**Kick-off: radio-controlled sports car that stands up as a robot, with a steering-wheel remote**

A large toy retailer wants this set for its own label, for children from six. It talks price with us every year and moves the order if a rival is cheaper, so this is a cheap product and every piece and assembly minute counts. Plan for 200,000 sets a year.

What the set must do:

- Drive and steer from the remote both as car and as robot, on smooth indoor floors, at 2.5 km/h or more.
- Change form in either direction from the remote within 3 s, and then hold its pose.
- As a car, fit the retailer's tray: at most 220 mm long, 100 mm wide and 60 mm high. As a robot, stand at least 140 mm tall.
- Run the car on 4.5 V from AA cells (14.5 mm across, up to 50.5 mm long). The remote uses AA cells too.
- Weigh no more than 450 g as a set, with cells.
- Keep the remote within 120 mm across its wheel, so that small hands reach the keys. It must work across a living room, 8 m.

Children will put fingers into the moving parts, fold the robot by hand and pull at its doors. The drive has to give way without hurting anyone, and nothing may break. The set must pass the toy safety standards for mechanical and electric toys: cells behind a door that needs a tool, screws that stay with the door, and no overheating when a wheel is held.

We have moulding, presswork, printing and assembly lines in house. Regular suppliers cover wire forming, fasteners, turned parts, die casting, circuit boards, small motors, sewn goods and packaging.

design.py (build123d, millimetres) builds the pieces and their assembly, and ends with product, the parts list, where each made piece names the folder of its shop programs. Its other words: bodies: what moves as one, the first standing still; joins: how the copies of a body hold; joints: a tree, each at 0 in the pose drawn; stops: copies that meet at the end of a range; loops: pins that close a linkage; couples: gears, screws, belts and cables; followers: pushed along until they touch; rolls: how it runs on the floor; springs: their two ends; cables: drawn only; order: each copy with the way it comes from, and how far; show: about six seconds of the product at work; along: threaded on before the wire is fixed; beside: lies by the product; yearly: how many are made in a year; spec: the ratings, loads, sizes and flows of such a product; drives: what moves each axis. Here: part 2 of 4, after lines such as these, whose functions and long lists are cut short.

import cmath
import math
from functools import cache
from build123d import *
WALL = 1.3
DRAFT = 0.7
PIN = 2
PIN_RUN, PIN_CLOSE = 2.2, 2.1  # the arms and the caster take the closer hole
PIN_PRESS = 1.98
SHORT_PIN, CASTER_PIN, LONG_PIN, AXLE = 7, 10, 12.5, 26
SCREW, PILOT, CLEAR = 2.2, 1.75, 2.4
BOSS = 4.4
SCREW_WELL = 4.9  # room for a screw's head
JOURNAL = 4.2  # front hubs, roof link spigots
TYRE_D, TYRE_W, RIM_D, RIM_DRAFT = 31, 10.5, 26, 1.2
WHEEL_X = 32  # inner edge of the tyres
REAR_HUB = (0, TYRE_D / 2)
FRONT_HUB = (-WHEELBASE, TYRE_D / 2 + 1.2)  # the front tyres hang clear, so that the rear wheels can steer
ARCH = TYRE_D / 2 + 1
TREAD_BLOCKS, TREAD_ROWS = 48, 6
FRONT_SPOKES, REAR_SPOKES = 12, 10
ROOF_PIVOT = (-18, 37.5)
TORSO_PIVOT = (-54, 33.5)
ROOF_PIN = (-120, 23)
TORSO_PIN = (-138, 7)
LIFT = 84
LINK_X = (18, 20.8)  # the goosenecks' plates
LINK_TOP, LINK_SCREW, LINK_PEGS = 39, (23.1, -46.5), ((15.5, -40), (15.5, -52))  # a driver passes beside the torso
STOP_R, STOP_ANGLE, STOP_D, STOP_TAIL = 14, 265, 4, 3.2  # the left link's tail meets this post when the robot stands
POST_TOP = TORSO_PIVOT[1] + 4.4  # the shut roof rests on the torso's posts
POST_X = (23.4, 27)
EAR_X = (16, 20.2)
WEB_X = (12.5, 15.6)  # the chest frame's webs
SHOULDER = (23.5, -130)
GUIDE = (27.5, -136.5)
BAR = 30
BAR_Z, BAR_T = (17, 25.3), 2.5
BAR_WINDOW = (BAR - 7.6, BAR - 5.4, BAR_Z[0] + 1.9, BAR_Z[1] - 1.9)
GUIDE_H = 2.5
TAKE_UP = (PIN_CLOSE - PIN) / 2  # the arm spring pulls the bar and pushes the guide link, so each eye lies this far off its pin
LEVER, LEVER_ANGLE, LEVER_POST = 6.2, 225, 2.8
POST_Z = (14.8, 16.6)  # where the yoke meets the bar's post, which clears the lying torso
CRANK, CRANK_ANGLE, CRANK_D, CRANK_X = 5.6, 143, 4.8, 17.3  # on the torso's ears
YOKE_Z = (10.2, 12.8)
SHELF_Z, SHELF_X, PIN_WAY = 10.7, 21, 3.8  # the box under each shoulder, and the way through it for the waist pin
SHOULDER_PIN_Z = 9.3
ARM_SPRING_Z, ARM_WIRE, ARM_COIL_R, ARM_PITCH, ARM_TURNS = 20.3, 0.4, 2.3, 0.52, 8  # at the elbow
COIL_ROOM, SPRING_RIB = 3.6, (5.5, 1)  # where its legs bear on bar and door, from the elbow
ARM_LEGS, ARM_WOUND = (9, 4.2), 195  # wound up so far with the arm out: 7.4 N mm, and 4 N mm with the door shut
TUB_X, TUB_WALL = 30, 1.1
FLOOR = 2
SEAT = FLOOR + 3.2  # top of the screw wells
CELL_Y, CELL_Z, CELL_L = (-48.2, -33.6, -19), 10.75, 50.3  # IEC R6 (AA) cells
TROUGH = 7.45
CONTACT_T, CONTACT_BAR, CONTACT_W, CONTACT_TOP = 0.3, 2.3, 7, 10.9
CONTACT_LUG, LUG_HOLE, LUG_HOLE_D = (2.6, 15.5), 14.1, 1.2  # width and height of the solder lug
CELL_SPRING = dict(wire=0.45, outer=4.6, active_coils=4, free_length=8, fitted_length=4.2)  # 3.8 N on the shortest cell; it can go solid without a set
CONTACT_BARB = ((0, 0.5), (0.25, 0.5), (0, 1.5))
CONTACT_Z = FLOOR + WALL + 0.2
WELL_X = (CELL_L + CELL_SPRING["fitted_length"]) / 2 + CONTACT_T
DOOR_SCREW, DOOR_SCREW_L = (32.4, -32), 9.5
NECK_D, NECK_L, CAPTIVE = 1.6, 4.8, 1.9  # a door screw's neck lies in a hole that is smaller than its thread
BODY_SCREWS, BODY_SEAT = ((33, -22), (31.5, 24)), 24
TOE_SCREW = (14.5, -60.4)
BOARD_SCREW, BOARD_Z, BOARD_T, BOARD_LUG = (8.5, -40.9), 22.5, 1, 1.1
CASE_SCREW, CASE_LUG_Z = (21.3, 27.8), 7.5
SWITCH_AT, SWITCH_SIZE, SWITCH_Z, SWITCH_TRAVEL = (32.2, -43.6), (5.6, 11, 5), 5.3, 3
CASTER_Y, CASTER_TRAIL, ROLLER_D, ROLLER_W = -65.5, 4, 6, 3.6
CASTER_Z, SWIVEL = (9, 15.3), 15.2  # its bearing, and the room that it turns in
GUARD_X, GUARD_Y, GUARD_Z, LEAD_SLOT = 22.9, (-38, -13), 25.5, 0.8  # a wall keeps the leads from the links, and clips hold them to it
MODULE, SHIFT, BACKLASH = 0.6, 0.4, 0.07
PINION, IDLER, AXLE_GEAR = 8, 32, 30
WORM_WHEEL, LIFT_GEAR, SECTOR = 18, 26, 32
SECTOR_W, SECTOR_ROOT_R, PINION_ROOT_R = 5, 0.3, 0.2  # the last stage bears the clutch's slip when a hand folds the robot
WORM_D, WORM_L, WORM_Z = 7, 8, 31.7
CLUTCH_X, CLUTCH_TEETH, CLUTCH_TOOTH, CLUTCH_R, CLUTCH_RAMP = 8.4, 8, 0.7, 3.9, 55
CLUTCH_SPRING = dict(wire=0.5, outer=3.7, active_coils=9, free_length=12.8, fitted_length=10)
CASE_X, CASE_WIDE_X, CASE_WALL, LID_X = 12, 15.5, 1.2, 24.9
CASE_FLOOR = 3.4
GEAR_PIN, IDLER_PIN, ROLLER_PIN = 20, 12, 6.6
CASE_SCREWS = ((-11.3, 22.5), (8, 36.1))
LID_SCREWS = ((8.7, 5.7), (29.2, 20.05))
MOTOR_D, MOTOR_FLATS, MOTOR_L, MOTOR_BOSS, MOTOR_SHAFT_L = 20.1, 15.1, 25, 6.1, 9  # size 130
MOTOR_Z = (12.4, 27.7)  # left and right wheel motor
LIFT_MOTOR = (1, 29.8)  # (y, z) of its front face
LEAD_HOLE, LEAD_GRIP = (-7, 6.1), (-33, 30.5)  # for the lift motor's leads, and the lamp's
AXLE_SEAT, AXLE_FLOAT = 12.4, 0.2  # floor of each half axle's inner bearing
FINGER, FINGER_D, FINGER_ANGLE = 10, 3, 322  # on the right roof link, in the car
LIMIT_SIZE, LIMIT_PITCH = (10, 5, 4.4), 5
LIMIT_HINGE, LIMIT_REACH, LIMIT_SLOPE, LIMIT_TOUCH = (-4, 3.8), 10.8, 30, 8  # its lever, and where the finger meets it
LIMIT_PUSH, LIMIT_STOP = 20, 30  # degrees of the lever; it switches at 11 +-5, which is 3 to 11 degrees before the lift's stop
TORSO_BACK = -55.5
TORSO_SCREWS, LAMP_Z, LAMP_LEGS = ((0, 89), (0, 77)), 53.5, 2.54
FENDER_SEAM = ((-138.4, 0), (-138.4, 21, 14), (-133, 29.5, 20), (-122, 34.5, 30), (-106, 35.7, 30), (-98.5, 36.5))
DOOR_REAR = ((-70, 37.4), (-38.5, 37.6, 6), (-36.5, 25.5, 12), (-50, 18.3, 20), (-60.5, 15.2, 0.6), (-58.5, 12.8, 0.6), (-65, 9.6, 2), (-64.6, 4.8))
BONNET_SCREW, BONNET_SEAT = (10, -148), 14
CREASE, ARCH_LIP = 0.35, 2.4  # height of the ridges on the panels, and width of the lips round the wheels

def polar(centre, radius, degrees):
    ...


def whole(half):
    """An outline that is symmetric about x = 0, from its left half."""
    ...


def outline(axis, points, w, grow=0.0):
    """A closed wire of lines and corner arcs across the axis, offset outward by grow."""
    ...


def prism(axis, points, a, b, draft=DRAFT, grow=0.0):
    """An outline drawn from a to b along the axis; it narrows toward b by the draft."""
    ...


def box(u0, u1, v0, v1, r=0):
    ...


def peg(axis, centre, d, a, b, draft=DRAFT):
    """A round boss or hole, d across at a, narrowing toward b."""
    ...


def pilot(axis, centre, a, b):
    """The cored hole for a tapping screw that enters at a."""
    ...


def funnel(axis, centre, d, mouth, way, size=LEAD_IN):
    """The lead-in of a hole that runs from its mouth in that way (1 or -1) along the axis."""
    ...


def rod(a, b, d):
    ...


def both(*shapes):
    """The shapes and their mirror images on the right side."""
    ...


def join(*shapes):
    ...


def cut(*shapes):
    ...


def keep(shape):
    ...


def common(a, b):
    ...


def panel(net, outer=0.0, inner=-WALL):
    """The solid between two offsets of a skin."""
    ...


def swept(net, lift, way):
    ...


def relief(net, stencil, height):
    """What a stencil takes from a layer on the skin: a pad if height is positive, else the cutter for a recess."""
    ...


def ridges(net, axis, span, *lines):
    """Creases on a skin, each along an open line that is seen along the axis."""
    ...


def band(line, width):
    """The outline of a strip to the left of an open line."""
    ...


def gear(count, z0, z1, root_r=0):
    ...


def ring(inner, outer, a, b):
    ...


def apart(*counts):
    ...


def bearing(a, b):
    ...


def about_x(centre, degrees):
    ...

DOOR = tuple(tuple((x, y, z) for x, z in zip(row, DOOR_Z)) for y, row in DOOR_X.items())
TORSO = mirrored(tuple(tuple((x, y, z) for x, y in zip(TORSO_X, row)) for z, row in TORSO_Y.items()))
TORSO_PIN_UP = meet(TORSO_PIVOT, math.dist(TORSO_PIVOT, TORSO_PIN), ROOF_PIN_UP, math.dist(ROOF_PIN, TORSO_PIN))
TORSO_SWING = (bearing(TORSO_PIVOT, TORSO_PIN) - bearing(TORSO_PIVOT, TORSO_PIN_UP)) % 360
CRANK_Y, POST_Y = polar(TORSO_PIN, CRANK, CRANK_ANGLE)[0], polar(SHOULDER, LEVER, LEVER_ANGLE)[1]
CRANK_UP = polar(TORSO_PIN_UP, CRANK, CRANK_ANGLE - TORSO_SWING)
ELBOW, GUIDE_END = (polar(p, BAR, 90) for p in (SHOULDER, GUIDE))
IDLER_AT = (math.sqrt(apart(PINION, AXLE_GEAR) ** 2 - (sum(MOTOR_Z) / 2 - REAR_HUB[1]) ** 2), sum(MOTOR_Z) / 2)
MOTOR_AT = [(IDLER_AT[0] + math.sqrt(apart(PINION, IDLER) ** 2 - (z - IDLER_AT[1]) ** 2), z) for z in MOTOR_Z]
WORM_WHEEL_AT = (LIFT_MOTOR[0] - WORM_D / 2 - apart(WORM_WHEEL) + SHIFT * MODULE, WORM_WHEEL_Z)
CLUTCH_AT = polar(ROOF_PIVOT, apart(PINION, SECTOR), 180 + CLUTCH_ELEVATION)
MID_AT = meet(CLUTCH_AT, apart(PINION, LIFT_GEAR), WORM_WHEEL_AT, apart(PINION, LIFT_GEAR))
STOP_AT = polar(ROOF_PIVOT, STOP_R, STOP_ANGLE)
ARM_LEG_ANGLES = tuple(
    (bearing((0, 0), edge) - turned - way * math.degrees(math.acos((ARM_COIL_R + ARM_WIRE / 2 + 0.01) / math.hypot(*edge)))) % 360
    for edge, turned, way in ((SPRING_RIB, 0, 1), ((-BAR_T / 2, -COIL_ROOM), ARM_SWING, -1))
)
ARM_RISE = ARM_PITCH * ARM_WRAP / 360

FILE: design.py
@cache
def make_left_door():
    hub_y, hub_z = FRONT_HUB
    sill = DOOR_REAR[-1][1]
    opening = lambda r: ((hub_y - r + 2.4, 0), (hub_y - r - 0.8, hub_z), (hub_y + r + 0.8, hub_z), (hub_y + r - 1.2, 0))
    with BuildPart() as door:
        join(panel(DOOR), relief(DOOR, common(peg("x", FRONT_HUB, 2 * (ARCH + ARCH_LIP), 30, 45, 0), prism("x", box(-140, -95, 20.4, 40), 29, 46, 0)), CREASE))
        keep(prism("x", ((FENDER_SEAM[0][0], sill), *FENDER_SEAM[1:], *DOOR_REAR), 25, 45, 0))
        # wheel tub
        tub = peg("x", FRONT_HUB, 2 * ARCH + 2.8, 45, TUB_X, 1.1)
        tub = tub.fillet(3.5, [tub.edges().filter_by(GeomType.CIRCLE).sort_by(Axis.X)[0]])
        well = peg("x", FRONT_HUB, 2 * ARCH + 0.3, 45, TUB_X + TUB_WALL, 1.1)
        well = well.fillet(2.4, [well.edges().filter_by(GeomType.CIRCLE).sort_by(Axis.X)[0]])
        join(tub.cut(swept(DOOR, -WALL / 2, (15, 0, 0))).cut(prism("x", box(-140, -96, -5, sill + 0.4), 28, 47, 1)).solids().sort_by(Axis.X)[0])
        cut(well)
        join(peg("x", FRONT_HUB, 9, TUB_X + 1, WHEEL_X + 1.4, 0), peg("x", FRONT_HUB, 7.1, WHEEL_X + 1.3, WHEEL_X + 6.9, 1.5))
        cut(peg("x", FRONT_HUB, 6.6, TUB_X - 1, WHEEL_X + 0.15, 0), peg("x", FRONT_HUB, JOURNAL + 0.2, WHEEL_X + 7, TUB_X, 0))
        # sill lips, mirror, handle, the loops behind the wheel, crease and blade
        join(prism("z", ((40.7, -104.6), (42.2, -104.6), (41, -92, 30), (41.4, -64.8), (39, -64.8), (39.2, -92)), sill + 0.1, sill + 1.3, 0))
        join(prism("z", ((40.3, -138.2), (43, -138.2), (43.4, -131), (41.2, -131)), sill + 0.1, sill + 1.3, 0))
        join(relief(DOOR, prism("x", box(-138.2, -135.6, 15.4, 20), 36, 45, 0), 0.6))
        join(prism("x", box(-95.8, -93, 35.9, 39.6, 0.6), 31.6, 34.6, 0))
        glass = [(31.6, 0.75), (33, 0.93), (35.5, 1), (38.5, 0.85), (40.4, 0.5)]
        join(Solid.make_loft([Wire(Edge.make_ellipse(2.3 * f, 1.9 * f, Plane((x, -94.4, 40.6), x_dir=(0, 1, 0), z_dir=(1, 0, 0)))) for x, f in glass]))
        cut(relief(DOOR, prism("x", box(-56, -48.5, 33, 35.4, 0.5), 28, 40, 0), -0.35))
        for y, z in ((-101.6, 32.6), (-100, 28.2)):
            loop = box(y, y + 8.6, z - 1.4, z + 1.4, 1.2)
            join(relief(DOOR, prism("x", loop, 30, 45, 0).cut(prism("x", loop, 30, 45, 0, -0.6)), 0.3))
        join(*ridges(DOOR, "x", (30, 45), ((-96, 31.5), (-95.4, 29.3)), ((-98.6, 22), (-79, 24.8, 120), (-57, 27))))
        join(relief(DOOR, prism("x", ((-80, 15.8), (-69, 18.9, 20), (-58, 18.4), (-61.4, 15.9)), 30, 45, 0), 0.5))
        # lugs for the bar and the guide link
        (x, y), (guide_x, guide_y), (low, high) = ELBOW, GUIDE_END, BAR_Z
        lower = ((x - 2.4, y + 2.4, 2.3), (x - 2.4, y - 2, 2.3), (guide_x - 2.2, guide_y - 2.6, 2), (44, guide_y - 3.2), (44, y + 3))
        upper = ((x - 2.4, y + 2.4, 2.3), (x - 2.4, y - 2.4, 2.3), (44, y - 4), (44, y + 3))
        deep = box(guide_x - 2.15, 44, guide_y - 2.3, guide_y + 2.3, 2)
        for plan, z0, z1 in ((lower, low - 2.8, low - 0.1), (upper, high + 0.1, high + 1.9), (deep, low - 4.5, low - 2)):
            lug = common(prism("z", plan, z0 - 1, z1 + 1, 0), prism("x", box(-120, -90, z0, z1), 45, 20, 0.55, 0.19))
            join(lug.cut(swept(DOOR, -WALL / 2, (15, 0, 0))).cut(well).solids().sort_by(Axis.X)[0])
        # an upright rib ties the lugs and takes the arm spring's leg
        rib = prism("x", box(y + SPRING_RIB[1] - 1.1, y + SPRING_RIB[1], low - 1, high + 1), x + SPRING_RIB[0], 45, -0.55)
        join(rib.cut(swept(DOOR, -WALL / 2, (15, 0, 0))).solids().sort_by(Axis.X)[0])
        # ribs from the lugs to the rear, and under the top edge
        for z, front, rear in ((low - 1.1, (x - 0.5, y + 2), (35.6, -70)), (high + 1.05, (x - 0.5, y + 2), (35.6, -64)), (35.4, (30.4, -92), (28.6, -56))):
            rib = common(prism("z", (front, (44, front[1]), (44, rear[1]), rear), z - 2, z + 2, 0), prism("x", box(-110, -50, z - 0.98, z + 0.98), 45, 20, 0.55))
            join(rib.cut(swept(DOOR, -WALL / 2, (15, 0, 0))).solids().sort_by(Axis.X)[0])
        cut(peg("z", ELBOW, PIN_PRESS, 10, 30, 0), peg("z", GUIDE_END, PIN_PRESS, 10, low, 0))
    return door.part


def make_right_door():
    return mirror(make_left_door(), Plane.YZ)


def caster_house(play=0.0):
    """A cup over the caster, open to the front."""
    cup = peg("z", (0, CASTER_Y), SWIVEL + 2.4 + 2 * play, FLOOR + 1, CASTER_Z[0] + 1.2 + play)
    return common(cup, prism("z", box(-12, 12, CASTER_Y - 3.2 - play, -50), 0, 12))


def make_toe_plate():
    plan = whole(((18.6, -87.5, 2.5), (22.6, -72, 3), (22.4, -45), (22.4, -44)))
    flank = ((-88, 0), (-87.4, 7.2, 1.5), (-69.4, 9.6), (-65.6, 22.6, 1.5), (-53.6, 25.8), (-52.6, 0))
    middle = ((-74.4, 0), (-73.6, 14, 1.5), (-68.6, 17.6), (-63, 24.6, 3), (-52, 27), (-51, 0))
    ledge = ((-54.6, 20), (-52, 33, 1), (-35.6, 33.4), (-35.6, 20))
    cup = (14.8, -68.2)
    with BuildPart() as toe:
        for wall in (0, WALL):  # the outside, then the room under it
            rim = prism("z", plan, 3.8 - wall, 35, DRAFT, -wall)
            lengthened = lambda side: [(y + 3 * wall * (y > -54 and z < 30 or y > -40), z - 3 * wall * (z in (0, 20)), *(max(r - wall / 2, wall + 0.2) for r in rest)) for y, z, *rest in side]
            sides = common(rim, prism("x", lengthened(flank), -25, 25, 0, -wall))
            sides = sides.cut(*both(peg("z", cup, 9.4 + 2 * wall, 26, 16.4 - wall / 2, 1), peg("z", cup, 9 + 2 * wall, 16.5 - wall / 2, 14.4 - wall, 45)))
            block = common(prism("z", box(-8.4, 8.4, -80, -45), 5 - 2 * wall, 35, 1, -wall), prism("x", [(y, z, *r) for y, z, *r in lengthened(middle)], -10, 10, 0, -wall))
            shelf = common(prism("z", whole(((19, -60), (19, -47), (17.3, -44), (17.3, -30))), 24.6 - wall, 35, 1, -wall), prism("x", lengthened(ledge), -25, 25, 0, -wall))
            (cut if wall else join)(sides, block, shelf)
        cut(prism("x", ((-57.6, 0), (-57.3, 14), (-53.7, 20.4), (-53.6, 24.5), (-51.6, 24.5), (-51, 25.1), (-30, 25.1), (-30, 0)), -25, 25, 0))  # room for the cells and the board
        cut(peg("z", (0, CASTER_Y), SWIVEL + 0.6, 0, CASTER_Z[0] - 1), caster_house(0.2))
        # pipes, ribs and plates of the mock engine, and the tab
        path = ((-52.6, 29.6), (-56, 26.1), (-63.4, 24.1), (-68.6, 17.6), (-72.6, 14.7))
        for x in (-4.8, 4.8):
            join(*(rod((x, *a), (x, *b), 2.3) for a, b in zip(path[1:], path[2:])))
            join(*(Solid.make_sphere(1.22).moved(Pos(x, *p)) for p in path[1:]))
            join(prism("z", box(x - 1.4, x + 1.4, -55.6, -52.4, 1), 26, 31.6, 3))
            for a, b, ys in ((*path[1:3], (-58, -60, -62)), (*path[2:4], (-65, -67))):  # collars
                join(*(common(rod((x, *a), (x, *b), 2.9), prism("z", box(x - 2, x + 2, y - 0.4, y + 0.4), 15, 30, 0)) for y in ys))
        join(*(rod((-3.4, -68.6 + 5.6 * f, 17.5 + 7 * f), (3.4, -68.6 + 5.6 * f, 17.5 + 7 * f), 1.1) for f in (0.1, 0.3, 0.5, 0.7)))
        join(*both(prism("z", ((10.6, -53), (14.2, -56.6), (17.8, -53)), 24.6, 26.1, 0)))
        join(*both(common(prism("y", ((9.4, 25.2), (16.4, 25.2), (12.9, 31)), -52, -55, 0), prism("x", ((-54.2, 25), (-52.9, 32), (-52, 32), (-53.3, 25)), 8, 18, 0))))
        join(*both(peg("z", (10.5, -79), 8, 7.4, 9, 20)))
        cut(*both(ring(3.6, 4.8, 8.7, 9).moved(Pos(10.5, -79))))
        join(prism("z", whole(((2.5, -85.6), (6, -74))), 7.2, 9.3, 10))
        join(common(prism("z", box(-0.7, 0.7, -88, -80), 7, 15), prism("x", ((-85.8, 6), (-85.2, 14, 1.4), (-82.4, 14, 1.4), (-81.6, 6)), -1, 1, 0)))
        join(*both(peg("z", TOE_SCREW, BOSS + 0.4, 23.2, SEAT)))
        cut(*both(pilot("z", TOE_SCREW, SEAT, SEAT + 12)))
    return toe.part


def make_torso():
    """As it stands."""
    back, pin = TORSO_BACK, TORSO_PIN_UP
    figure = whole(((11.6, 38), (11.6, 35), (POST_X[0] - 0.3, 35), (POST_X[0] - 0.3, 57.5), (21.4, 59), (17.6, 71), (20.3, 74), (20.3, 85.4), (17.6, 86.6), (17.6, 100), (20.3, 105), (20.3, 110)))
    plates = (  # half outline, height
        (((2.6, 88.6), (4.2, 94), (9, 96.6), (20, 105.6), (20, 109.6), (10, 109.2), (8.6, 106), (0, 106)), 1.7),
        (((3.6, 86.2), (5.6, 91.4), (12, 94), (12, 96.4), (0, 96.4)), 0.9),
        (((4, 68), (10, 73.4), (19.9, 76.6), (19.9, 85), (10.4, 84), (8, 82), (0, 83.4)), 2.1),
        (((3.2, 73), (3.6, 82.6)), 2.9),
    )
    with BuildPart() as torso:
        join(common(prism("y", figure, back, -73, 1), swept(TORSO, 0, (0, 20, 0))))
        for half, height in plates:
            join(relief(TORSO, prism("y", whole(half), -60, -74, 1), height))
        join(*both(relief(TORSO, prism("y", ((5, 99.6), (8, 98.6), (18, 105.4), (17, 108.6), (10.6, 108.6)), -60, -74, 1), 2.5)))
        join(*both(relief(TORSO, prism("y", ((4.6, 74.6), (11, 76.2), (14, 79), (13, 83.6), (9.6, 82.6), (7.4, 78.4), (4.6, 81)), -60, -74, 1), 2.8)))
        for line, level in ((((0.3, 90), (1.8, 90), (3.2, 94.9), (8.2, 97.6)), 1.7), (((4.6, 70.6), (10, 74.4), (19.2, 78)), 2.1), (((14.6, 80), (19.2, 82.6)), 2.1)):  # grooves in the plates
            cut(*both(common(panel(TORSO, 3.2, level - 0.3), prism("y", band(line, 0.5), -60, -74, 0))))
        # the shield; lying down, its face clears the floor as the chassis does
        join(prism("y", whole(((0, 97.4), (4.6, 103), (5.4, 108.8))), -66, -73, 13, 0.2))
        cut(prism("x", box(-140, -100, -FLOOR, FLOOR), -9, 9, 0).moved(about_x(TORSO_PIVOT, -TORSO_SWING)))
        join(prism("y", whole(((0, 60), (3.8, 62.6), (4.2, 72.6))), -63.4, -69.6, 10))
        thigh = (17.9, -58.2, 54), (10.2, -62.2, 75)
        for k in range(5):  # ribbed thighs
            x, z = 16.2 - 1.05 * k, 59.6 + 2.8 * k
            join(*both(common(rod(*thigh, 8.6), prism("y", ((x - 4.6, z - 1.8), (x + 4.2, z - 0.2), (x + 3.4, z + 1.9), (x - 5, z + 0.3)), -59.6 - 0.4 * k, -70, 1))))
        for z0, z1, front in ((35.2, 41.8, -60.4), (41.9, 47.4, -61), (47.5, 52.8, -61.6), (52.9, 57.3, -61.8)):  # shin plates
            join(*both(prism("y", box(11.8, 22.8, z0, z1), front + 2.4, front, 22)))
        cut(*both(prism("y", box(20.2, 21.6, 42.9, 46.4, 0.6), -62, -60.6, 0)))
        room = common(prism("y", figure, back + 1, -73, 1, -WALL), swept(TORSO, -WALL, (0, 20, 0)))
        cut(room.cut(*(peg("y", at, BOSS + 0.4, -74, back) for at in TORSO_SCREWS)))
        cut(*(pilot("y", at, back, back - 9) for at in TORSO_SCREWS))
        cut(prism("y", box(-4.2, 4.2, 50, 57), -70, back + 1, 1), prism("y", box(-9.6, 9.6, 42, 45.6), -70, back + 1, 1))
        cut(prism("y", box(-1.1, 1.1, 64, 71.6), -73, -60, 1))  # the toe plate's tab enters here
        cut(prism("x", ((back + 1, 102), (back + 1, 112), (-60.4, 112), (back, 103.5)), -25, 25, 0))
        join(prism("y", box(-11, 11, 109, 112.6), -60.6, -63.6, 0))
        # knuckles below; ears above, each with a crank that moves the arms' yoke
        inner, outer = POST_X[0] - 3.8, POST_X[0] - 0.3
        y, z = TORSO_PIVOT
        join(*both(prism("x", (*box(y - 3, y + 3, z - 3, z + 3, 2.6)[:3], (y - 3.8, z + 3.1), (y - 3, z + 1.7)), inner, outer, 0)))
        ear = ((-64.6, 108.6), (-64.2, pin[1] - 1), polar(pin, 2.9, 150), polar(pin, 2.9, -30), (pin[0] + 1.2, pin[1] - 3.4), (-59.8, 108.6))
        neck = band([polar(p, 1.22, CRANK_ANGLE - TORSO_SWING - 90) for p in (pin, CRANK_UP)], 2.44)
        join(*both(prism("x", ear, *EAR_X, 0).fuse(peg("x", pin, 6, *EAR_X, 0), prism("x", neck, CRANK_X, EAR_X[1], 0), peg("x", CRANK_UP, CRANK_D, CRANK_X, EAR_X[1], 0)).clean()))
        gusset = ((-62, 97), (-62.3, 103), (-62.9, 106.5), (-62.9, 117.5), (-59.9, 117.5), (-59.3, 114.6), (-56.4, 104.4), (-56.4, 97))
        width = ((EAR_X[0] + 0.03, 98), (17.3, 100), (EAR_X[1] - 0.03, 105.2), (EAR_X[1] - 0.03, 119), (EAR_X[0] + 0.03, 119))
        join(*both(common(prism("x", gusset, 14, 22, 0), prism("y", width, -63, back))))
        cut(*both(peg("x", TORSO_PIVOT, PIN_PRESS, inner - 1, outer + 1, 0), peg("x", pin, PIN_RUN, EAR_X[0] - 1, EAR_X[1] + 1, 0)))
    return torso.part


def make_torso_cover():
    # it closes the torso's back and holds the lamp
    back = TORSO_BACK
    shape = whole(((6, 48), (17, 60), (17, 92), (14, 95)))
    with BuildPart() as cover:
        join(prism("y", shape, back, back + 4, 12))
        room = prism("y", shape, back, back + 4 - WALL, 12, -WALL)
        cut(room.cut(*(peg("y", at, SCREW_WELL + 2.4, back, back + 3, 0) for at in TORSO_SCREWS), peg("y", (0, LAMP_Z), 5.6, back, back + 3, 0)))
        for at in TORSO_SCREWS:
            cut(peg("y", at, SCREW_WELL, back + 4, back + 1.4, 0), peg("y", at, CLEAR, back, back + 2, 0))
        cut(peg("y", (0, LAMP_Z), 4.2, back + 4, back + 2, 0), peg("y", (0, LAMP_Z), 3.1, back, back + 2, 0))
        join(prism("y", box(-3, 3, 49, 50.6), back + 3.9, back + 6.6, 0))  # a comb grips the lamp's leads
        cut(*both(prism("y", box(LAMP_LEGS / 2 - 0.3, LAMP_LEGS / 2 + 0.3, 48, 51), back + 4.8, back + 7, 0)))
    return cover.part


def make_chest_frame():
    low, top = 2.5, 4
    splitter = whole(((13, -156.4, 3), (15.4, -154.4, 2), (25, -152.4, 2), (28.5, -152.4, 3), (37.6, -147.6, 8), (42.2, -142, 4), (42.2, -139.2), (30, -139.2), (29.5, -141.6)))
    intake = ((-37.4, -139.9), (-27, -145, 30), (-10, -150.2, 40), (10, -150.2, 40), (27, -145, 30), (37.4, -139.9))
    (roof_y, roof_z), (torso_y, torso_z) = ROOF_PIN, TORSO_PIN
    below, above, end = YOKE_Z[0] - 0.1, YOKE_Z[1] + 0.1, CRANK_Y + CRANK_D / 2 - 0.5
    jaws = ((torso_y + 2.4, low), (torso_y + 10, below - 1.5), (torso_y + 10, below), (end, below, 0.4), (end, above, 0.4), (-124.4, above))
    web = ((-148, low), *jaws, (roof_y + 1.6, roof_z - 3.2, 2), (roof_y + 3.6, roof_z - 0.4, 2.4), (roof_y + 0.6, roof_z + 3.6, 2.6), (-143.5, 20.4, 3), (-147.8, 15.2))
    with BuildPart() as frame:
        join(prism("z", splitter, low, top, 0))
        join(common(prism("z", band(intake, 1.5), top, 16), prism("y", whole(((40, 3), (40, 6.8), (28.5, 6.8), (24, 15.6))), -155, -139.7, 0)))
        join(prism("z", whole(((7.6, -155.4, 1.5), (8.4, -148.9))), top, 8.7, 8))
        cut(prism("z", whole(((6.2, -154, 0.8), (6.6, -151))), low, 7.4, 6))
        for x, side in ((20, ((-152.6, 3.5), (-150, 13.2, 1), (-147, 13.4), (-147, 3.5))), (41.4, ((-143.2, 3.5), (-141.6, 10.6, 0.6), (-140, 10.6), (-139.9, 3.5)))):  # fins
            join(*both(common(prism("x", side, x - 2, x + 2, 0), prism("z", box(x - 0.7, x + 0.7, -156, -136), 3, 14))))
        join(*both(prism("z", ((24, -151.4), (28.4, -151.8), (37, -147.2, 8), (39.8, -143.6), (36, -143), (26, -148)), top, top + 1, 25)))
        join(*both(common(prism("x", web, WEB_X[0] - 1, WEB_X[1] + 1, 0), prism("z", box(*WEB_X, -152, -110), low, 28, 0.55))))
        join(*both(peg("z", BONNET_SCREW, SCREW_WELL + 2.4, top, BONNET_SEAT)))
        cut(*both(peg("z", BONNET_SCREW, SCREW_WELL + 0.2, low, BONNET_SEAT - 1.5), peg("z", BONNET_SCREW, CLEAR, 10, 16, 0), peg("z", BONNET_SCREW, BOSS + 3.2, 24, BONNET_SEAT)))
        cut(*both(prism("z", box(WEB_X[1], 20.8, CRANK_Y - 3.5, -140), 17, top, 0.55, 0.1)))  # room for the yoke
        # a deep box and two tied bosses carry each arm
        rear = SHOULDER[1] + 3
        shelf = ((SHELF_X, -146, 1.5), (TUB_X - 0.03, -143.2, 1.5), (TUB_X - 0.03, rear, 1.8), (SHELF_X, rear, 1.8))
        join(*both(prism("z", shelf, low + 0.02, SHELF_Z, 0.55)))
        cut(*both(prism("z", shelf, low, SHELF_Z - 1.6, 0.55, -1.4).cut(peg("z", SHOULDER, 4.5, SHELF_Z, SHOULDER_PIN_Z - WALL))))
        tie = band([polar(p, 0.9, bearing(SHOULDER, GUIDE) - 90) for p in (SHOULDER, GUIDE)], 1.8)
        join(*both(prism("z", tie, SHELF_Z, BAR_Z[0] - 0.6, 1), *(peg("z", at, 4.6, SHELF_Z, BAR_Z[0] - 0.1, 1) for at in (SHOULDER, GUIDE))))
        for at, floor in ((SHOULDER, SHOULDER_PIN_Z), (GUIDE, 12)):  # a tapered mouth, then a straight seat that grips the knurl
            cut(*both(peg("z", at, PIN + 0.03, BAR_Z[0], floor, 0.55), peg("z", at, PIN_PRESS, BAR_Z[0], floor, 0), funnel("z", at, PIN + 0.03, BAR_Z[0] - 0.1, -1, 0.3)))
        # blocks beside the webs lengthen the waist pins' grip
        join(*both(prism("z", box(EAR_X[1] + 0.1 - LONG_PIN, WEB_X[0] + 1, torso_y - 2.25, torso_y + 2.25), low + 0.02, torso_z + 2.4, 0.55)))
        cut(peg("x", TORSO_PIN, PIN_PRESS, -17, 17, 0), peg("x", ROOF_PIN, PIN_RUN, -17, 17, 0), *both(peg("x", TORSO_PIN, PIN_WAY, WEB_X[1] + 1, TUB_X + 1, 0)))
    return frame.part


def make_left_bar():
    """Along +y from the shoulder, as it lies in the car."""
    low, high = BAR_Z
    post = polar((0, 0), LEVER, LEVER_ANGLE)
    with BuildPart() as bar:
        join(prism("z", box(-BAR_T / 2, BAR_T / 2, 0, BAR - COIL_ROOM), low, high, 0.55), peg("z", (0, 0), 4.6, low, high, 1))
        # the elbow's eye is stepped for the arm spring
        join(prism("z", whole(((BAR_T / 2 - 0.1, BAR - 8), (2.4, BAR - 3.4), (2.4, BAR))), low, ARM_SPRING_Z - 0.02, 1))
        join(peg("z", (0, BAR), 5, low, ARM_SPRING_Z - 0.02, 1), peg("z", (0, BAR), 2 * ARM_COIL_R - ARM_WIRE - 0.2, ARM_SPRING_Z - 0.1, high, 0.55))
        join(prism("z", box(0, LEVER, -1.45, 1.45), low, high - 1.3).moved(Rot(0, 0, LEVER_ANGLE)), peg("z", post, LEVER_POST + 0.3, low, high - 1.3))
        join(peg("z", post, LEVER_POST - 0.02, low, POST_Z[0], 0))
        cut(*(peg("z", (0, y), PIN_CLOSE, low, high, 0) for y in (TAKE_UP, BAR - TAKE_UP)), funnel("z", (0, TAKE_UP), PIN_CLOSE, low, 1, 0.3))
        cut(prism("x", box(*BAR_WINDOW), 3, -3, 0))
    return bar.part


def make_right_bar():
    return mirror(make_left_bar(), Plane.YZ)


def make_arm_yoke():
    """It slides in the chest frame's jaws. At each end a slot takes a crank, and a face pushes the bar's post.

    It only pushes: the springs shut the arms, so a door that is pulled or held open loads nothing.
    """
    crank, tip, inner = CRANK_D / 2 + 0.1, EAR_X[1] + 0.4, WEB_X[1] + 0.2
    face, rear = POST_Y - LEVER_POST / 2, POST_Y + 2
    hook = ((inner, CRANK_Y + crank), (inner, CRANK_Y - crank - 1.6), (tip - 1, CRANK_Y - crank - 0.8), (tip - 1, CRANK_Y - crank), (CRANK_X - 0.2, CRANK_Y - crank), (CRANK_X - 0.2, CRANK_Y + crank))
    pusher = ((tip, CRANK_Y + crank), (tip, face), (inner - 0.1, face, 1), (inner - 0.1, rear, 0.8))
    with BuildPart() as yoke:
        join(prism("z", whole(hook + pusher), *YOKE_Z, 0))
        hood = prism("z", ((inner, face), *hook[1:4], (tip - 1, CRANK_Y + crank), (tip, CRANK_Y + crank), (tip, face)), YOKE_Z[1], POST_Z[1], 0)
        join(*both(hood.cut(prism("z", box(CRANK_X - 0.2, tip + 1, CRANK_Y - crank, CRANK_Y + crank), YOKE_Z[1], TORSO_PIN[1] + CRANK + crank + 0.2, 0))))
        cut(*both(prism("z", box(inner + 1.2, tip - 1.2, CRANK_Y + crank + 1.3, face - 1.3), POST_Z[1], YOKE_Z[0] + WALL)))
        join(*both(prism("z", box(WEB_X[0] - 1.4, WEB_X[0] - 0.05, CRANK_Y + crank, rear - 1), YOKE_Z[1], YOKE_Z[1] + 1.4, 0)))
    return yoke.part


def arm_legs():
    """Root and tip of each leg of the arm spring, about the middle of its coil."""
    ends = zip(ARM_LEG_ANGLES, ARM_LEGS, (1, -1))
    return [[(*polar(polar((0, 0), ARM_COIL_R, angle), along, angle + 90 * s), -s * ARM_RISE / 2) for along in (0, length)] for angle, length, s in ends]


def make_arm_spring():
    # It lies between bar and door. It shuts the arm, and as the guide link takes its torque, it loads all four pins one way
    high = (ARM_RISE + ARM_WIRE) / 2
    with BuildPart() as spring:
        join(ring(2 * ARM_COIL_R - ARM_WIRE - 0.02, 2 * ARM_COIL_R + ARM_WIRE + 0.02, -high - 0.01, high + 0.01), *(rod(*leg, ARM_WIRE) for leg in arm_legs()))
    return spring.part


def make_guide_link():
    with BuildPart() as link:
        with BuildSketch(Plane.XY.offset(BAR_Z[0])):
            with Locations((0, BAR / 2)):
                Rectangle(3, BAR)
            with Locations((0, -TAKE_UP), (0, BAR + TAKE_UP)):
                Circle(2.2)
                Circle(PIN_CLOSE / 2, mode=Mode.SUBTRACT)
        extrude(amount=GUIDE_H)
    return link.part


def wheel(spokes):
    """The rim, spokes and hub cap; z points outward from the tyre's inner edge."""
    with BuildPart() as rim:
        join(peg("z", (0, 0), RIM_D, TYRE_W - 0.3, 0, RIM_DRAFT))
        cut(peg("z", (0, 0), RIM_D - 2.5, 0, TYRE_W, 1))
        with BuildSketch(Plane.XY.offset(7.4)):
            with PolarLocations(RIM_D / 4, spokes):
                Rectangle(RIM_D / 2 - 1.4, 1.1)
        extrude(amount=2.3)
        join(peg("z", (0, 0), 5.8, 7, 9.9, 0), peg("z", (0, 0), 3.4, 9.9, 10.5, 10))
    return rim.part


def make_front_wheel():
    with BuildPart() as front:
        join(wheel(FRONT_SPOKES), peg("z", (0, 0), JOURNAL, 7, 0.05, 0))
        cut(pilot("z", (0, 0), 0, 8))
    return front.part


def make_rear_wheel():
    with BuildPart() as rear:
        join(wheel(REAR_SPOKES), peg("z", (0, 0), 5, 7, -0.5))
        cut(peg("z", (0, 0), PIN_PRESS, -1, AXLE_SEAT + AXLE_FLOAT + AXLE - WHEEL_X, 0), funnel("z", (0, 0), PIN_PRESS, -0.5, 1))  # it is pressed home on the axle's end
    return rear.part


def make_tyre():
    outer, seat = TYRE_D / 2, RIM_D / 2 - 0.3  # stretched over the rim
    with BuildPart() as tyre:
        with BuildSketch(Plane.XZ) as section:
            Polygon((seat - TYRE_W * math.tan(math.radians(RIM_DRAFT)), 0), (outer, 0), (outer, TYRE_W), (seat, TYRE_W), align=None)
            fillet(section.vertices().group_by(Axis.X)[-1], 1.3)
            with Locations(*[(outer, TYRE_W * k / TREAD_ROWS) for k in range(1, TREAD_ROWS) if 2 * k != TREAD_ROWS]):  # grooves part the blocks into knobs
                Rectangle(0.6, 0.5, mode=Mode.SUBTRACT)
        revolve(axis=Axis.Z)
        for z, turn in ((-0.1, 0), (TYRE_W / 2 + 0.4, 180 / TREAD_BLOCKS)):  # two rows of blocks
            with BuildSketch(Plane.XY.offset(z)):
                with PolarLocations(outer, TREAD_BLOCKS, turn):
                    Rectangle(0.9, 0.8)
            extrude(amount=TYRE_W / 2 - 0.3, mode=Mode.SUBTRACT)
    return tyre.part


# ---------------------------------------------------------------- chassis and drives


def troughs(cells, radius, x, bottom, draft):
    """The rounded beds of the cells, as one solid."""
    first, last = cells[0], cells[-1]
    ridge = CELL_Z + math.sqrt(radius**2 - ((cells[1] - first) / 2 - 0.5) ** 2)
    beds = [peg("x", (y, CELL_Z), 2 * radius, -x - 1, x + 1, 0) for y in cells]
    hull = prism("z", box(-x, x, first - radius - 0.14, last + radius + 0.14), bottom, 22, draft)
    lower = ((first - radius - 1, 0), (first - radius - 1, CELL_Z - 5), (first - radius, CELL_Z), (first, ridge), (last, ridge), (last + radius, CELL_Z), (last + radius + 1, CELL_Z - 5), (last + radius + 1, 0))
    return common(prism("x", lower, -x - 1, x + 1, 0).fuse(*beds).clean(), hull)


def contact_places(cells):
    """(side, y of its middle, bridge or not): the cells lie in series, the first with its plus at the left."""
    middles = (cells[0], *((a + b) / 2 for a, b in zip(cells, cells[1:])), cells[-1])
    return [((-1) ** k, y, 0 < k < len(cells)) for k, y in enumerate(middles)]


def cell_well(cells):
    """Room for IEC R6 (AA) cells, with ribs that grip the contacts' edges and windows for their lugs."""
    ribs = []
    for side, y, bridge in contact_places(cells):
        reach = contact_width(bridge) / 2
        ribs += [prism("z", box(side * (WELL_X - 1.2), side * (WELL_X + 1), y + edge * (reach - 1), y + edge * (reach + 4)), 20, CONTACT_Z, 0.55) for edge in (-1, 1)]
    cut(troughs(cells, TROUGH, WELL_X + 0.14, FLOOR, 0.55).cut(*ribs))
    for side, y, bridge in contact_places(cells):
        reach = contact_width(bridge) / 2 - 0.02
        cut(prism("z", box(side * (WELL_X - CONTACT_T + 0.01), side * (WELL_X + 0.05), y - reach, y + reach), FLOOR, CONTACT_Z + CONTACT_BAR, 0))
        if not bridge:
            half = CONTACT_LUG[0] / 2 + 0.3
            cut(prism("z", box(side * (WELL_X - 2), side * (WELL_X + 1.9), y - half, y + half), 20, CONTACT_Z + LUG_HOLE - 2))


def door_tabs(screws, cells):
    """For each screw of a battery door, the strip that joins it to the door."""
    middle = (cells[0] + cells[-1]) / 2
    return [box(x, math.copysign(WELL_X - 1, x), y - 3, y + 3) if x else box(-3, 3, y, middle) for x, y in screws]


def door_seats(screws, cells):
    """Each boss is counterbored as deep as its screw's neck reaches, so that the thread runs free before it meets the door."""
    for at, tab in zip(screws, door_tabs(screws, cells)):
        bite, top = SEAT - WALL + NECK_L, SEAT - WALL + DOOR_SCREW_L + 0.5
        join(peg("z", at, 9.7, FLOOR + WALL - 0.1, SEAT + WALL, 1), peg("z", at, BOSS + 0.2, SEAT + 1, top))
        cut(peg("z", at, 7.5, FLOOR, SEAT, 1), pilot("z", at, bite, top), prism("z", tab, FLOOR, FLOOR + WALL + 0.1, 0, 0.2))
        cut(peg("z", at, CLEAR + 0.1, SEAT, bite))


def screw_well(at, seat, well=SCREW_WELL):
    """A hollow tower in the floor, for a screw that goes in from below."""
    join(*both(peg("z", at, well + 2.6, FLOOR + 0.5, seat, 0.55)))
    cut(*both(peg("z", at, well + 0.3, FLOOR, seat - WALL, 0.55), peg("z", at, CLEAR, FLOOR, seat + 1, 0)))

def make_chassis():
    top = FLOOR + WALL
    floor = whole(((12, -82, 4), (14, -71, 2), (21, -68.4, 2), (28.4, -68, 2), (28.6, -63), (36.6, -60, 3), (37.6, -17.6), (29.4, -17.6), (29.4, 17.6), (37.6, 17.8), (36.4, 28.6, 4), (22, 33.2, 30)))
    tail = ((38.2, 17.6), (36.8, 28.8, 4), (22, 33.6, 30), (-22, 33.6, 30), (-36.8, 28.8, 4), (-38.2, 17.6))
    pivot_y, (switch_x, switch_y) = TORSO_PIVOT[0], SWITCH_AT
    with BuildPart() as chassis:
        join(prism("z", floor, FLOOR, top, 0), troughs(CELL_Y, TROUGH + 1.2, WELL_X + 1.6, FLOOR + 0.5, DRAFT))
        # diffuser and wheel houses
        join(prism("z", band(tail, 1.6), FLOOR, BODY_SEAT - 2.4, 0.55))
        pads = [outline("z", ((37.4, 17.9), (38.4 + lean, 17.9), (37.5 + lean, 27), (36.3, 27)), z) for lean, z in ((0, FLOOR), (0.3, BODY_SEAT - 2.6))]
        join(*both(Solid.make_loft(pads, ruled=True)))
        join(*both(prism("z", box(28, 38, 17.6, 19.2), FLOOR, BODY_SEAT - 2.4, 0.55), prism("z", box(28, 29.3, -11, 19), top, 12)))
        foot = common(prism("x", ((22.5, 10), (18, 20), (18.4, BODY_SEAT - 0.4), (24.6, BODY_SEAT - 0.4), (24.6, BODY_SEAT - 2.2), (31, BODY_SEAT - 2.2), (29, 13, 6)), 36, 44, 0), prism("z", box(37.4, 41.4, 15, 35), 25, 9))
        join(*both(foot.cut(prism("z", box(30, 40.1, 10, 40), BODY_SEAT - 2.4, 30, 0))))
        # posts for the torso, with their knuckles
        post = ((pivot_y - 6, FLOOR + 1), (pivot_y - 4.6, POST_TOP, 3.2), (pivot_y + 3.4, POST_TOP, 3.2), (pivot_y + 4.4, FLOOR + 1))
        join(*both(common(prism("x", post, 20, 30, 0), prism("z", box(POST_X[0] - 0.32, POST_X[1] + 0.32, -65, -45), top - 0.1, 40, 0.55))))
        knuckle = lambda r: prism("x", ((-61.5 - r - 0.3, 0), (-61.5 - r, 10 + r, r), (-57.9, 10 + r), (-57.9, 0)), 20, 30, 0)
        join(*both(common(knuckle(5.6), prism("z", box(23, 28.3, -70, -55), top - 0.1, 17))))
        cut(*both(common(knuckle(4.3), prism("z", box(24.3, 27, -70, -58.4), FLOOR, 17))))
        cut(peg("x", TORSO_PIVOT, PIN_RUN, -30, 30, 0))
        # caster house and skids
        join(caster_house(), peg("z", (0, CASTER_Y), 5.2, CASTER_Z[0] + 1, CASTER_Z[1]))
        join(prism("z", box(-10, 10, -81, -74, 3), FLOOR, 1, 0), *both(prism("z", box(10.4, 13, -75.5, -71, 1), FLOOR, 1.2, 0)))
        # guards and clips for the leads
        guard = prism("z", box(GUARD_X - WALL, GUARD_X, *GUARD_Y), 14, GUARD_Z, 0.55, 0.05)
        clips = [prism("z", box(GUARD_X + LEAD_SLOT, GUARD_X + LEAD_SLOT + WALL, y - 1.2, y + 1.2), 17, GUARD_Z, 0.55, 0.05) for y in CELL_Y[1:]]
        join(*both(guard, *clips))
        join(peg("z", (0, LIFT_MOTOR[0]), MOTOR_BOSS + 2 + 2 * WALL, FLOOR, FLOOR - 0.3, 30))  # the floor dips under the lift motor's tail
        cut(peg("z", (0, LIFT_MOTOR[0]), MOTOR_BOSS + 2, top, top - 0.3))
        # bosses and screw wells
        join(*both(peg("z", BOARD_SCREW, BOSS + 0.2, 14, BOARD_Z - BOARD_LUG), peg("z", CASE_SCREW, BOSS + 0.2, top, CASE_LUG_Z)))
        screw_well(TOE_SCREW, SEAT)
        ties = (box(28.2, 31, -24.8, -19.2), ((33.5, 21), (37, 21), (36, 28), (30.6, 30), (30.6, 26)), box(29.6, 35, -37.6, -35.4), box(-0.1, 4.6, -57.8, -55.4))
        join(*both(*(prism("z", tie, top - 0.1, high, 0.55) for tie, high in zip(ties, (17, 21.5, 6.3, 14.6)))))
        for at in BODY_SCREWS:
            screw_well(at, BODY_SEAT)
        cut(*both(prism("z", ((36.6, 22.4), (40, 22.4), (40, 26), (36.3, 26)), BODY_SEAT - 2.3, 13.2, 1)))  # pocket in the wing's foot
        door_seats(whole((DOOR_SCREW,)), CELL_Y)
        cut(peg("z", (0, CASTER_Y), SWIVEL, FLOOR, CASTER_Z[0]), peg("z", (0, CASTER_Y), PIN_CLOSE, *CASTER_Z, 0))
        cut(*both(pilot("z", BOARD_SCREW, BOARD_Z - BOARD_LUG, 16.4), pilot("z", CASE_SCREW, CASE_LUG_Z, FLOOR)))
        # the switch's pocket
        wide, long, _ = SWITCH_SIZE
        pocket = box(switch_x - wide / 2, switch_x + wide / 2, switch_y - long / 2, switch_y + long / 2)
        join(prism("z", pocket, top - 0.1, SWITCH_Z + 2.8, DRAFT, 1.15))
        cut(prism("z", pocket, SWITCH_Z + 2.8, SWITCH_Z, 0, -0.02), prism("z", pocket, FLOOR, SWITCH_Z - 1.2, 0, -0.2))
        cut(prism("z", box(switch_x - 1.6, switch_x + 1.6, switch_y - 3.4, switch_y + 3.4), FLOOR, SWITCH_Z, 0))
        cell_well(CELL_Y)
    return chassis.part


def battery_door(screws, cells):
    with BuildPart() as door:
        join(prism("z", box(-WELL_X + 0.1, WELL_X - 0.1, cells[0] - TROUGH + 0.1, cells[-1] + TROUGH - 0.1, 1), FLOOR, FLOOR + WALL, 0))
        for at, tab in zip(screws, door_tabs(screws, cells)):
            join(prism("z", tab, FLOOR, FLOOR + WALL, 0), peg("z", at, 7.1, FLOOR, SEAT, 1))
            cut(peg("z", at, SCREW_WELL, FLOOR, SEAT - WALL, 0), peg("z", at, CAPTIVE, FLOOR, SEAT, 0))
    return door.part


def make_battery_door():
    return battery_door(whole((DOOR_SCREW,)), CELL_Y)


def contact_width(bridge):
    return CONTACT_W + 3 + bridge * (CELL_Y[1] - CELL_Y[0])


def contact_outline(bridge):
    """A barbed bar along x, with a plate toward +y for each cell; an end contact has a solder lug."""
    reach, half, (lug, top) = contact_width(bridge) / 2, CONTACT_W / 2, CONTACT_LUG
    middle = bridge * (CELL_Y[1] - CELL_Y[0]) / 2
    edge = ((reach, 0), *((reach + out, y) for out, y in CONTACT_BARB), (reach, CONTACT_BAR), (middle + half, CONTACT_BAR, 0.4), (middle + half, CONTACT_TOP, 1.5))
    inner = ((middle - half, CONTACT_TOP, 1.5), (middle - half, CONTACT_BAR + 2, 1)) if bridge else ((lug / 2, CONTACT_TOP, 0.4), (lug / 2, top, 1))
    return whole(edge + inner)


def contact(bridge):
    with BuildPart() as plate:
        join(prism("z", contact_outline(bridge), 0, CONTACT_T, 0))
        if not bridge:
            with Locations((0, LUG_HOLE)):
                Hole(LUG_HOLE_D / 2)
    return plate.part


def coil(spring):
    return ring(spring["outer"] - 2 * spring["wire"], spring["outer"], 0, spring["fitted_length"])


def make_cell_spring():
    return coil(CELL_SPRING)


def make_end_contact():
    return contact(False)


def make_bridge_contact():
    return contact(True)


def make_caster_fork():
    """About the swivel axis; the roller trails toward +y. Only a small collar bears on the chassis."""
    crown, cheek, nose = CASTER_Z[0] - 0.4, ROLLER_W / 2 + 0.2, CASTER_Z[1] + 0.1 - CASTER_PIN
    side = ((-2.35, crown), (CASTER_TRAIL + 2.3, crown), (CASTER_TRAIL + 2.2, 0.9, 2), (CASTER_TRAIL - 2.2, 0.9, 2), (-2.3, nose))
    with BuildPart() as fork:
        join(common(prism("x", side, -5, 5, 0), prism("z", box(-cheek - 1.45, cheek + 1.45, -8, 8), crown, 0)))
        keep(peg("z", (0, 0), SWIVEL - 1.6, crown, 0))  # its corners clear the toe plate
        cut(prism("z", box(-cheek - 0.08, cheek + 0.08, -8, 8), 0, nose), prism("z", box(-cheek - 0.06, cheek + 0.06, 1.8, 8), 0, ROLLER_D + 0.5))
        join(peg("z", (0, 0), 3.2, crown, CASTER_Z[0] - 0.02, 0))
        cut(peg("z", (0, 0), PIN_PRESS, 0, CASTER_Z[0], 0), peg("x", (CASTER_TRAIL, ROLLER_D / 2), PIN_PRESS, -5, 5, 0))
    return fork.part


def make_caster_roller():
    with BuildPart() as roller:
        Cylinder(ROLLER_D / 2, ROLLER_W)
        fillet(roller.edges().filter_by(GeomType.CIRCLE), 0.8)
        Hole(PIN_RUN / 2)
    return roller.part


def case_outlines():
    """The narrow part round the lift gears, and the wide part round the wheel motors."""
    reach, rear = apart(LIFT_GEAR) + 0.6 * MODULE + 0.5 + CASE_WALL, MOTOR_AT[0][0] + MOTOR_D / 2 + 0.3 + CASE_WALL
    roof = MOTOR_Z[1] + MOTOR_FLATS / 2 + 0.3 + CASE_WALL
    (y, z), top = CLUTCH_AT, MID_AT[1] + reach
    narrow = ((-9.8, CASE_FLOOR), (-9.8, 15.4), (-15.4, 19.7), (-21.6, 19.7), (y, z - reach), (y - 4.4, z - reach + 0.9, 8), (y - reach, z - 4, 8), (y - reach, z + 5, 8), (-22, top, 8), (-15, top, 8), (-5, 43.3, 8), (6.2, 41.4, 3), (10.4, 38.4), (13, 33), (13, CASE_FLOOR))
    wide = ((-9.8, CASE_FLOOR), (-9.8, 19), (-4, 26.4), (3, 29), (8, 31.8), (12.4, roof), (27.4, roof, 4), (rear + 0.3, 31, 6), (rear + 0.3, CASE_FLOOR, 2))
    return narrow, wide


def case_half(side):
    """Drawn on the left; side is 1 for the left half, -1 for what is mirrored into the right one."""
    narrow, wide = case_outlines()
    inner, wide_inner, left = CASE_X - CASE_WALL, CASE_WIDE_X - CASE_WALL, side > 0
    own, other = MOTOR_AT[::side]
    motor_y, motor_z = LIFT_MOTOR
    with BuildPart() as half:
        join(prism("x", narrow, 0, CASE_X, 0.55), prism("x", wide, 0, CASE_WIDE_X, 0.55, 0.02))
        cut(prism("x", narrow, 0, inner, 0.55, -CASE_WALL), prism("x", wide, 0, wide_inner, 0.55, 0.02 - CASE_WALL))
        # the lift motor stands between a shelf and the floor
        join(prism("x", box(motor_y - 4.2, motor_y + 6.2, motor_z + 0.05, motor_z + 1.4), inner + 0.5, 0, 0.55))
        join(prism("x", box(motor_y - MOTOR_FLATS / 2 - 1.3, motor_y - MOTOR_FLATS / 2 - 0.05, 19.2, 20.9), wide_inner + 0.5, 0, 0.55, 0.03))
        cut(peg("z", (0, motor_y), MOTOR_BOSS + 0.1, 0, motor_z + 2, 0), prism("x", box(motor_y - 1.6, motor_y + 1.6, 2, 5.2), 0, 12.5, 0.55))
        # each wheel motor has its nose in one wall and its tail in a socket on the other
        socket = MOTOR_L - wide_inner + 0.05
        join(peg("x", other, MOTOR_BOSS + 2.9, wide_inner + 0.5, socket))
        cut(peg("x", own, MOTOR_BOSS + 0.1, wide_inner - 1, CASE_WIDE_X, 0), peg("x", other, MOTOR_BOSS + 0.1, 5, socket + 1.75, 0))
        cut(*(funnel("x", at, MOTOR_BOSS + 0.1, mouth, 1) for at, mouth in ((own, wide_inner - 0.02), (other, socket))))
        cut(peg("x", (other[0] + 7, other[1] + 1.8), 3, wide_inner - 1, CASE_WIDE_X, 0))
        # the half axle's blind bearing stands on the lift motor's can, which backs it when the wheels are pressed on
        for at, d, end, hole, floor in ((REAR_HUB, 4.5, MOTOR_D / 2 + 0.1, PIN_RUN, AXLE_SEAT), (IDLER_AT, 3.7, 12.5, PIN_PRESS, 12)):
            join(peg("x", at, d, wide_inner + 0.5, end))
            cut(peg("x", at, hole, floor, CASE_WIDE_X, 0))
        for at in LID_SCREWS:
            join(peg("x", at, BOSS - 0.2, wide_inner + 0.5, 9.8))
            cut(pilot("x", at, CASE_WIDE_X, 9.5))
        # seats of the lift gears' pins
        for at, end in ((WORM_WHEEL_AT, 5.5 if left else 1.7), (MID_AT, 9 if left else -1.8)):
            join(peg("x", at, BOSS - 0.2, inner + 0.5, end, 0.55))
            cut(*([peg("x", at, PIN_PRESS, end - 1, inner + 0.3, 0)] if left else [peg("x", at, PIN + 0.3, end, 9), funnel("x", at, PIN + 0.3, end, 1, 0.3)]))
        if left:
            cut(peg("x", CLUTCH_AT, 7.2, inner - 1, CASE_X, 0), peg("x", WORM_WHEEL_AT, PIN + 0.06, 5.5, 8.6, 0.55))
            grip_y, grip_z = LEAD_GRIP  # a fork grips the lamp's leads below their slack
            join(prism("x", box(grip_y - 1.4, grip_y + 1.4, grip_z - 0.9, grip_z + 0.9), CASE_X - 0.5, CASE_X + 2.9))
            cut(prism("x", box(grip_y - 0.3, grip_y + 0.3, grip_z - 1, grip_z + 1), CASE_X + 0.8, CASE_X + 3, 0))
            join(peg("x", STOP_AT, STOP_D + 0.16, CASE_X - 0.5, LINK_X[1]))
        else:
            seat = CLUTCH_SPRING["fitted_length"] - CLUTCH_X + 2.8
            join(peg("x", CLUTCH_AT, BOSS, inner + 0.5, seat))
            cut(peg("x", CLUTCH_AT, PIN + 0.18, seat, GEAR_PIN - CASE_X + 0.4, 0.55), funnel("x", CLUTCH_AT, PIN + 0.18, seat, 1, 0.3))
            cut(peg("x", LEAD_HOLE, 2.2, wide_inner - 1, CASE_WIDE_X, 0))
            join(*(peg("x", at, 1.95, CASE_X - 0.5, CASE_X + 2.9, 0) for at in limit_pegs()))
        join(peg("x", ROOF_PIVOT, JOURNAL + 0.1, CASE_X - 0.5, LINK_X[1]))
        cut(peg("x", ROOF_PIVOT, 2, LINK_X[1], CASE_X, 1))
        for at in CASE_SCREWS:
            join(peg("x", at, BOSS + (0.3 if left else 1.3), inner + 0.5, 0))
            if left:  # its spigots locate the right half
                join(peg("x", at, 3.4, 0, -2.5, 3))
                cut(pilot("x", at, -2.5, inner - 1))
            else:
                cut(peg("x", at, 3.5, 0, 2.7, 3), peg("x", at, CLEAR + 0.25, 0, CASE_X))
        # lugs for the chassis
        (x, y), (board_x, board_y) = CASE_SCREW, BOARD_SCREW
        join(prism("x", box(y - 2.9, y + 2.9, CASE_LUG_Z - 0.04, CASE_LUG_Z + 1.54), CASE_WIDE_X - 0.5, x + 2.8, 0.55))
        join(prism("x", ((board_y - 2.8, BOARD_Z - BOARD_LUG - 0.04), (-31.7, BOARD_Z - BOARD_LUG - 0.04), (-32.8, BOARD_Z + 0.02), (board_y - 2.8, BOARD_Z + 0.02)), 0, CASE_X - 0.4, 0.55))
        cut(peg("z", CASE_SCREW, CLEAR, 5, 12, 0), peg("z", BOARD_SCREW, CLEAR, 19, 24, 0))
    return half.part


def limit_places():
    """The car's switch and the robot's: the finger meets each lever head-on, near its tip."""
    along, across = polar(polar(LIMIT_HINGE, LIMIT_TOUCH, LIMIT_SLOPE - LIMIT_PUSH), FINGER_D / 2 + 0.15, LIMIT_SLOPE - LIMIT_PUSH + 90)
    ends = ((FINGER_ANGLE, 1), (FINGER_ANGLE - LIFT, -1))
    return [Pos(-CASE_X - LIMIT_SIZE[2] / 2) * on_shaft(ROOF_PIVOT, angle + 180, s) * Pos(-FINGER - along, -across, -LIMIT_SIZE[2] / 2) for angle, s in ends]


def limit_pegs():
    return [tuple((place * Pos(x)).position)[1:] for place in limit_places() for x in (-LIMIT_PITCH / 2, LIMIT_PITCH / 2)]


def make_left_gear_case():
    return case_half(1)


def make_right_gear_case():
    return mirror(case_half(-1), Plane.YZ)


def wheel_lid(motor):
    inner = LID_X - CASE_WALL
    rooms = ((REAR_HUB, 19.5), (IDLER_AT, 20.7), (motor, 7.4))
    with BuildPart() as lid:
        join(*(peg("x", at, d + 2.3, CASE_WIDE_X, LID_X, 1.1) for at, d in rooms))
        for at in LID_SCREWS:
            join(peg("x", at, 4.8, CASE_WIDE_X, CASE_WIDE_X + 1.2, 0), prism("x", band((polar(at, 2.3, bearing(at, IDLER_AT) - 90), polar(IDLER_AT, 2.3, bearing(at, IDLER_AT) - 90)), 4.6), CASE_WIDE_X, CASE_WIDE_X + 1.2, 0))
        cut(*(peg("x", at, d + 0.1, CASE_WIDE_X, inner, 1.1) for at, d in rooms))
        join(peg("x", REAR_HUB, 5.1, LID_X - 0.5, WHEEL_X - 0.8, 1))
        cut(peg("x", REAR_HUB, PIN_RUN + 0.2, inner, WHEEL_X - 0.8, 1), peg("x", IDLER_AT, PIN + 0.04, inner, LID_X, 0))
        cut(*(peg("x", at, CLEAR, CASE_WIDE_X, CASE_WIDE_X + 1.3, 0) for at in LID_SCREWS))
    return lid.part


def make_left_gear_lid():
    return wheel_lid(MOTOR_AT[0])


def make_right_gear_lid():
    return mirror(wheel_lid(MOTOR_AT[1]), Plane.YZ)


# Gears are drawn along z, which becomes x: z is the distance from the middle of the car.


def dished(count, z0, z1, hub):
    """A gear with a recess between hub and rim in its lower face."""
    return gear(count, z0, z1).cut(ring(hub, MODULE * (count - 7), z0, z1 - 1.4))


def make_motor_pinion():
    with BuildPart() as pinion:
        join(common(gear(PINION, 16.1, 19), peg("z", (0, 0), MOTOR_BOSS - 0.1, 16, 20, 0)))  # topped, to pass the motor's seat
        cut(peg("z", (0, 0), PIN - 0.05, 16, 20, 0))
    return pinion.part


def make_wheel_idler():
    with BuildPart() as idler:
        join(dished(IDLER, 16, 18.7, 4.6), gear(PINION, 18.7, 23.4))
        cut(peg("z", (0, 0), PIN + 0.12, 15, 24, 0))
    return idler.part


def make_axle_gear():
    with BuildPart() as wheel_gear:
        join(dished(AXLE_GEAR, 19.3, 22.3, 4.8), peg("z", (0, 0), 4.8, 22.3, 23.5, 0))
        cut(peg("z", (0, 0), PIN_PRESS, 18, 24, 0))
    return wheel_gear.part


def make_worm():
    """Single start, right-handed, on the motor's axis from z = 0."""
    lead, root, tip = math.pi * MODULE, WORM_D / 2 - 1.25 * MODULE, WORM_D / 2 + 0.8 * MODULE
    half = lambda r: lead / 4 + BACKLASH / 2 + (r - WORM_D / 2) * math.tan(math.radians(20))
    section = Face(Wire.make_polygon([(r, 0, s * half(r)) for r, s in ((root, -1), (tip + 0.1, -1), (tip + 0.1, 1), (root, 1))]))
    turn = Solid.sweep(section, Wire(Edge.make_helix(lead, lead, WORM_D / 2)), is_frenet=True)
    with BuildPart() as worm:
        with BuildSketch(Plane.YZ):
            Polygon((0, 0), (root - 0.1, 0), (tip, 1.1), (tip, WORM_L - 1.1), (root - 0.1, WORM_L), (0, WORM_L), align=None)
        revolve(axis=Axis.Z)
        cut(*(turn.moved(Pos(0, 0, k * lead)) for k in range(-1, 5)))
        cut(peg("z", (0, 0), PIN - 0.05, 0, WORM_L, 0))
    return worm.part


def make_worm_wheel():
    with BuildPart() as compound:
        join(gear(WORM_WHEEL, -1.5, 1.5), gear(PINION, 1.5, 5.3))
        cut(peg("z", (0, 0), PIN + 0.12, -2, 6, 0))
    return compound.part


def make_lift_gear():
    with BuildPart() as compound:
        join(dished(LIFT_GEAR, 2, 4.6, 4.6), gear(PINION, 4.6, 8.8))
        cut(peg("z", (0, 0), PIN + 0.12, 1, 9, 0))
    return compound.part


def clutch_teeth(grow):
    """Ramps that climb out of each other when the lift is blocked."""
    tooth = prism("z", box(CLUTCH_R - 1, CLUTCH_R + 1, -0.95, 0.95), CLUTCH_X, CLUTCH_X - CLUTCH_TOOTH - grow, 90 - CLUTCH_RAMP, grow)
    return [tooth.moved(Rot(0, 0, 360 * k / CLUTCH_TEETH)) for k in range(CLUTCH_TEETH)]


def make_clutch_gear():
    with BuildPart() as sliding:
        join(gear(LIFT_GEAR, CLUTCH_X - 2.8, CLUTCH_X))
        cut(*clutch_teeth(0.02), peg("z", (0, 0), PIN + 0.12, 5, 9, 0))
    return sliding.part


def make_clutch_pinion():
    with BuildPart() as pinion:
        join(peg("z", (0, 0), 10.4, CLUTCH_X, CASE_X - CASE_WALL - 0.05, 0), *clutch_teeth(0))
        join(peg("z", (0, 0), 7, CASE_X - 2, CASE_X + 0.4, 0), gear(PINION, CASE_X + 0.4, LINK_X[0] - 0.4, PINION_ROOT_R))
        cut(peg("z", (0, 0), PIN_PRESS, 7, CASE_X, 0))  # its pin carries gear and spring while the case is shut
    return pinion.part


def make_clutch_spring():
    return coil(CLUTCH_SPRING)


def roof_link():
    """A gooseneck that reaches round the deck's edge, drawn on the left, as it lies in the car."""
    near = lambda radius, below, r=0: (*polar(ROOF_PIVOT, radius, 180 + below), r)
    neck = (near(2, 155), near(20.6, 71, 3), near(22.6, 48, 25), near(27, 22, 25), (-45, LINK_TOP - 2), (-45, LINK_TOP), (-33, LINK_TOP), near(15.6, 25, 13), near(15, 53, 1.5), near(3, -25))
    with BuildPart() as link:
        join(prism("x", neck, *LINK_X, 0), peg("x", ROOF_PIVOT, 7.4, LINK_X[0], CASE_X + 0.3), peg("x", ROOF_PIVOT, 7.4, *LINK_X, 0))
        cut(prism("x", (near(19.6, 60), near(21, 47, 25), near(24.8, 21, 25), near(24.6, 7), near(17, 7), near(17, 27, 13), near(16.6, 54)), LINK_X[1], LINK_X[1] - 0.6, 0))  # a sunk side
        for (first, last), root, edge in (((LINK_PEGS[1], LINK_PEGS[0]), LINK_X[1], LINK_PEGS[0][0] - 2.6), ((LINK_SCREW,) * 2, LINK_X[1] - 0.5, LINK_SCREW[0] + 2.5)):
            join(prism("x", box(first[1] - 2.6, last[1] + 2.6, LINK_TOP - 2.03, LINK_TOP + 0.03), root, edge, 0.55))
        cut(*(peg("z", at, CLEAR, 30, 45, 0) for at in (LINK_SCREW, *LINK_PEGS)))
    return link.part
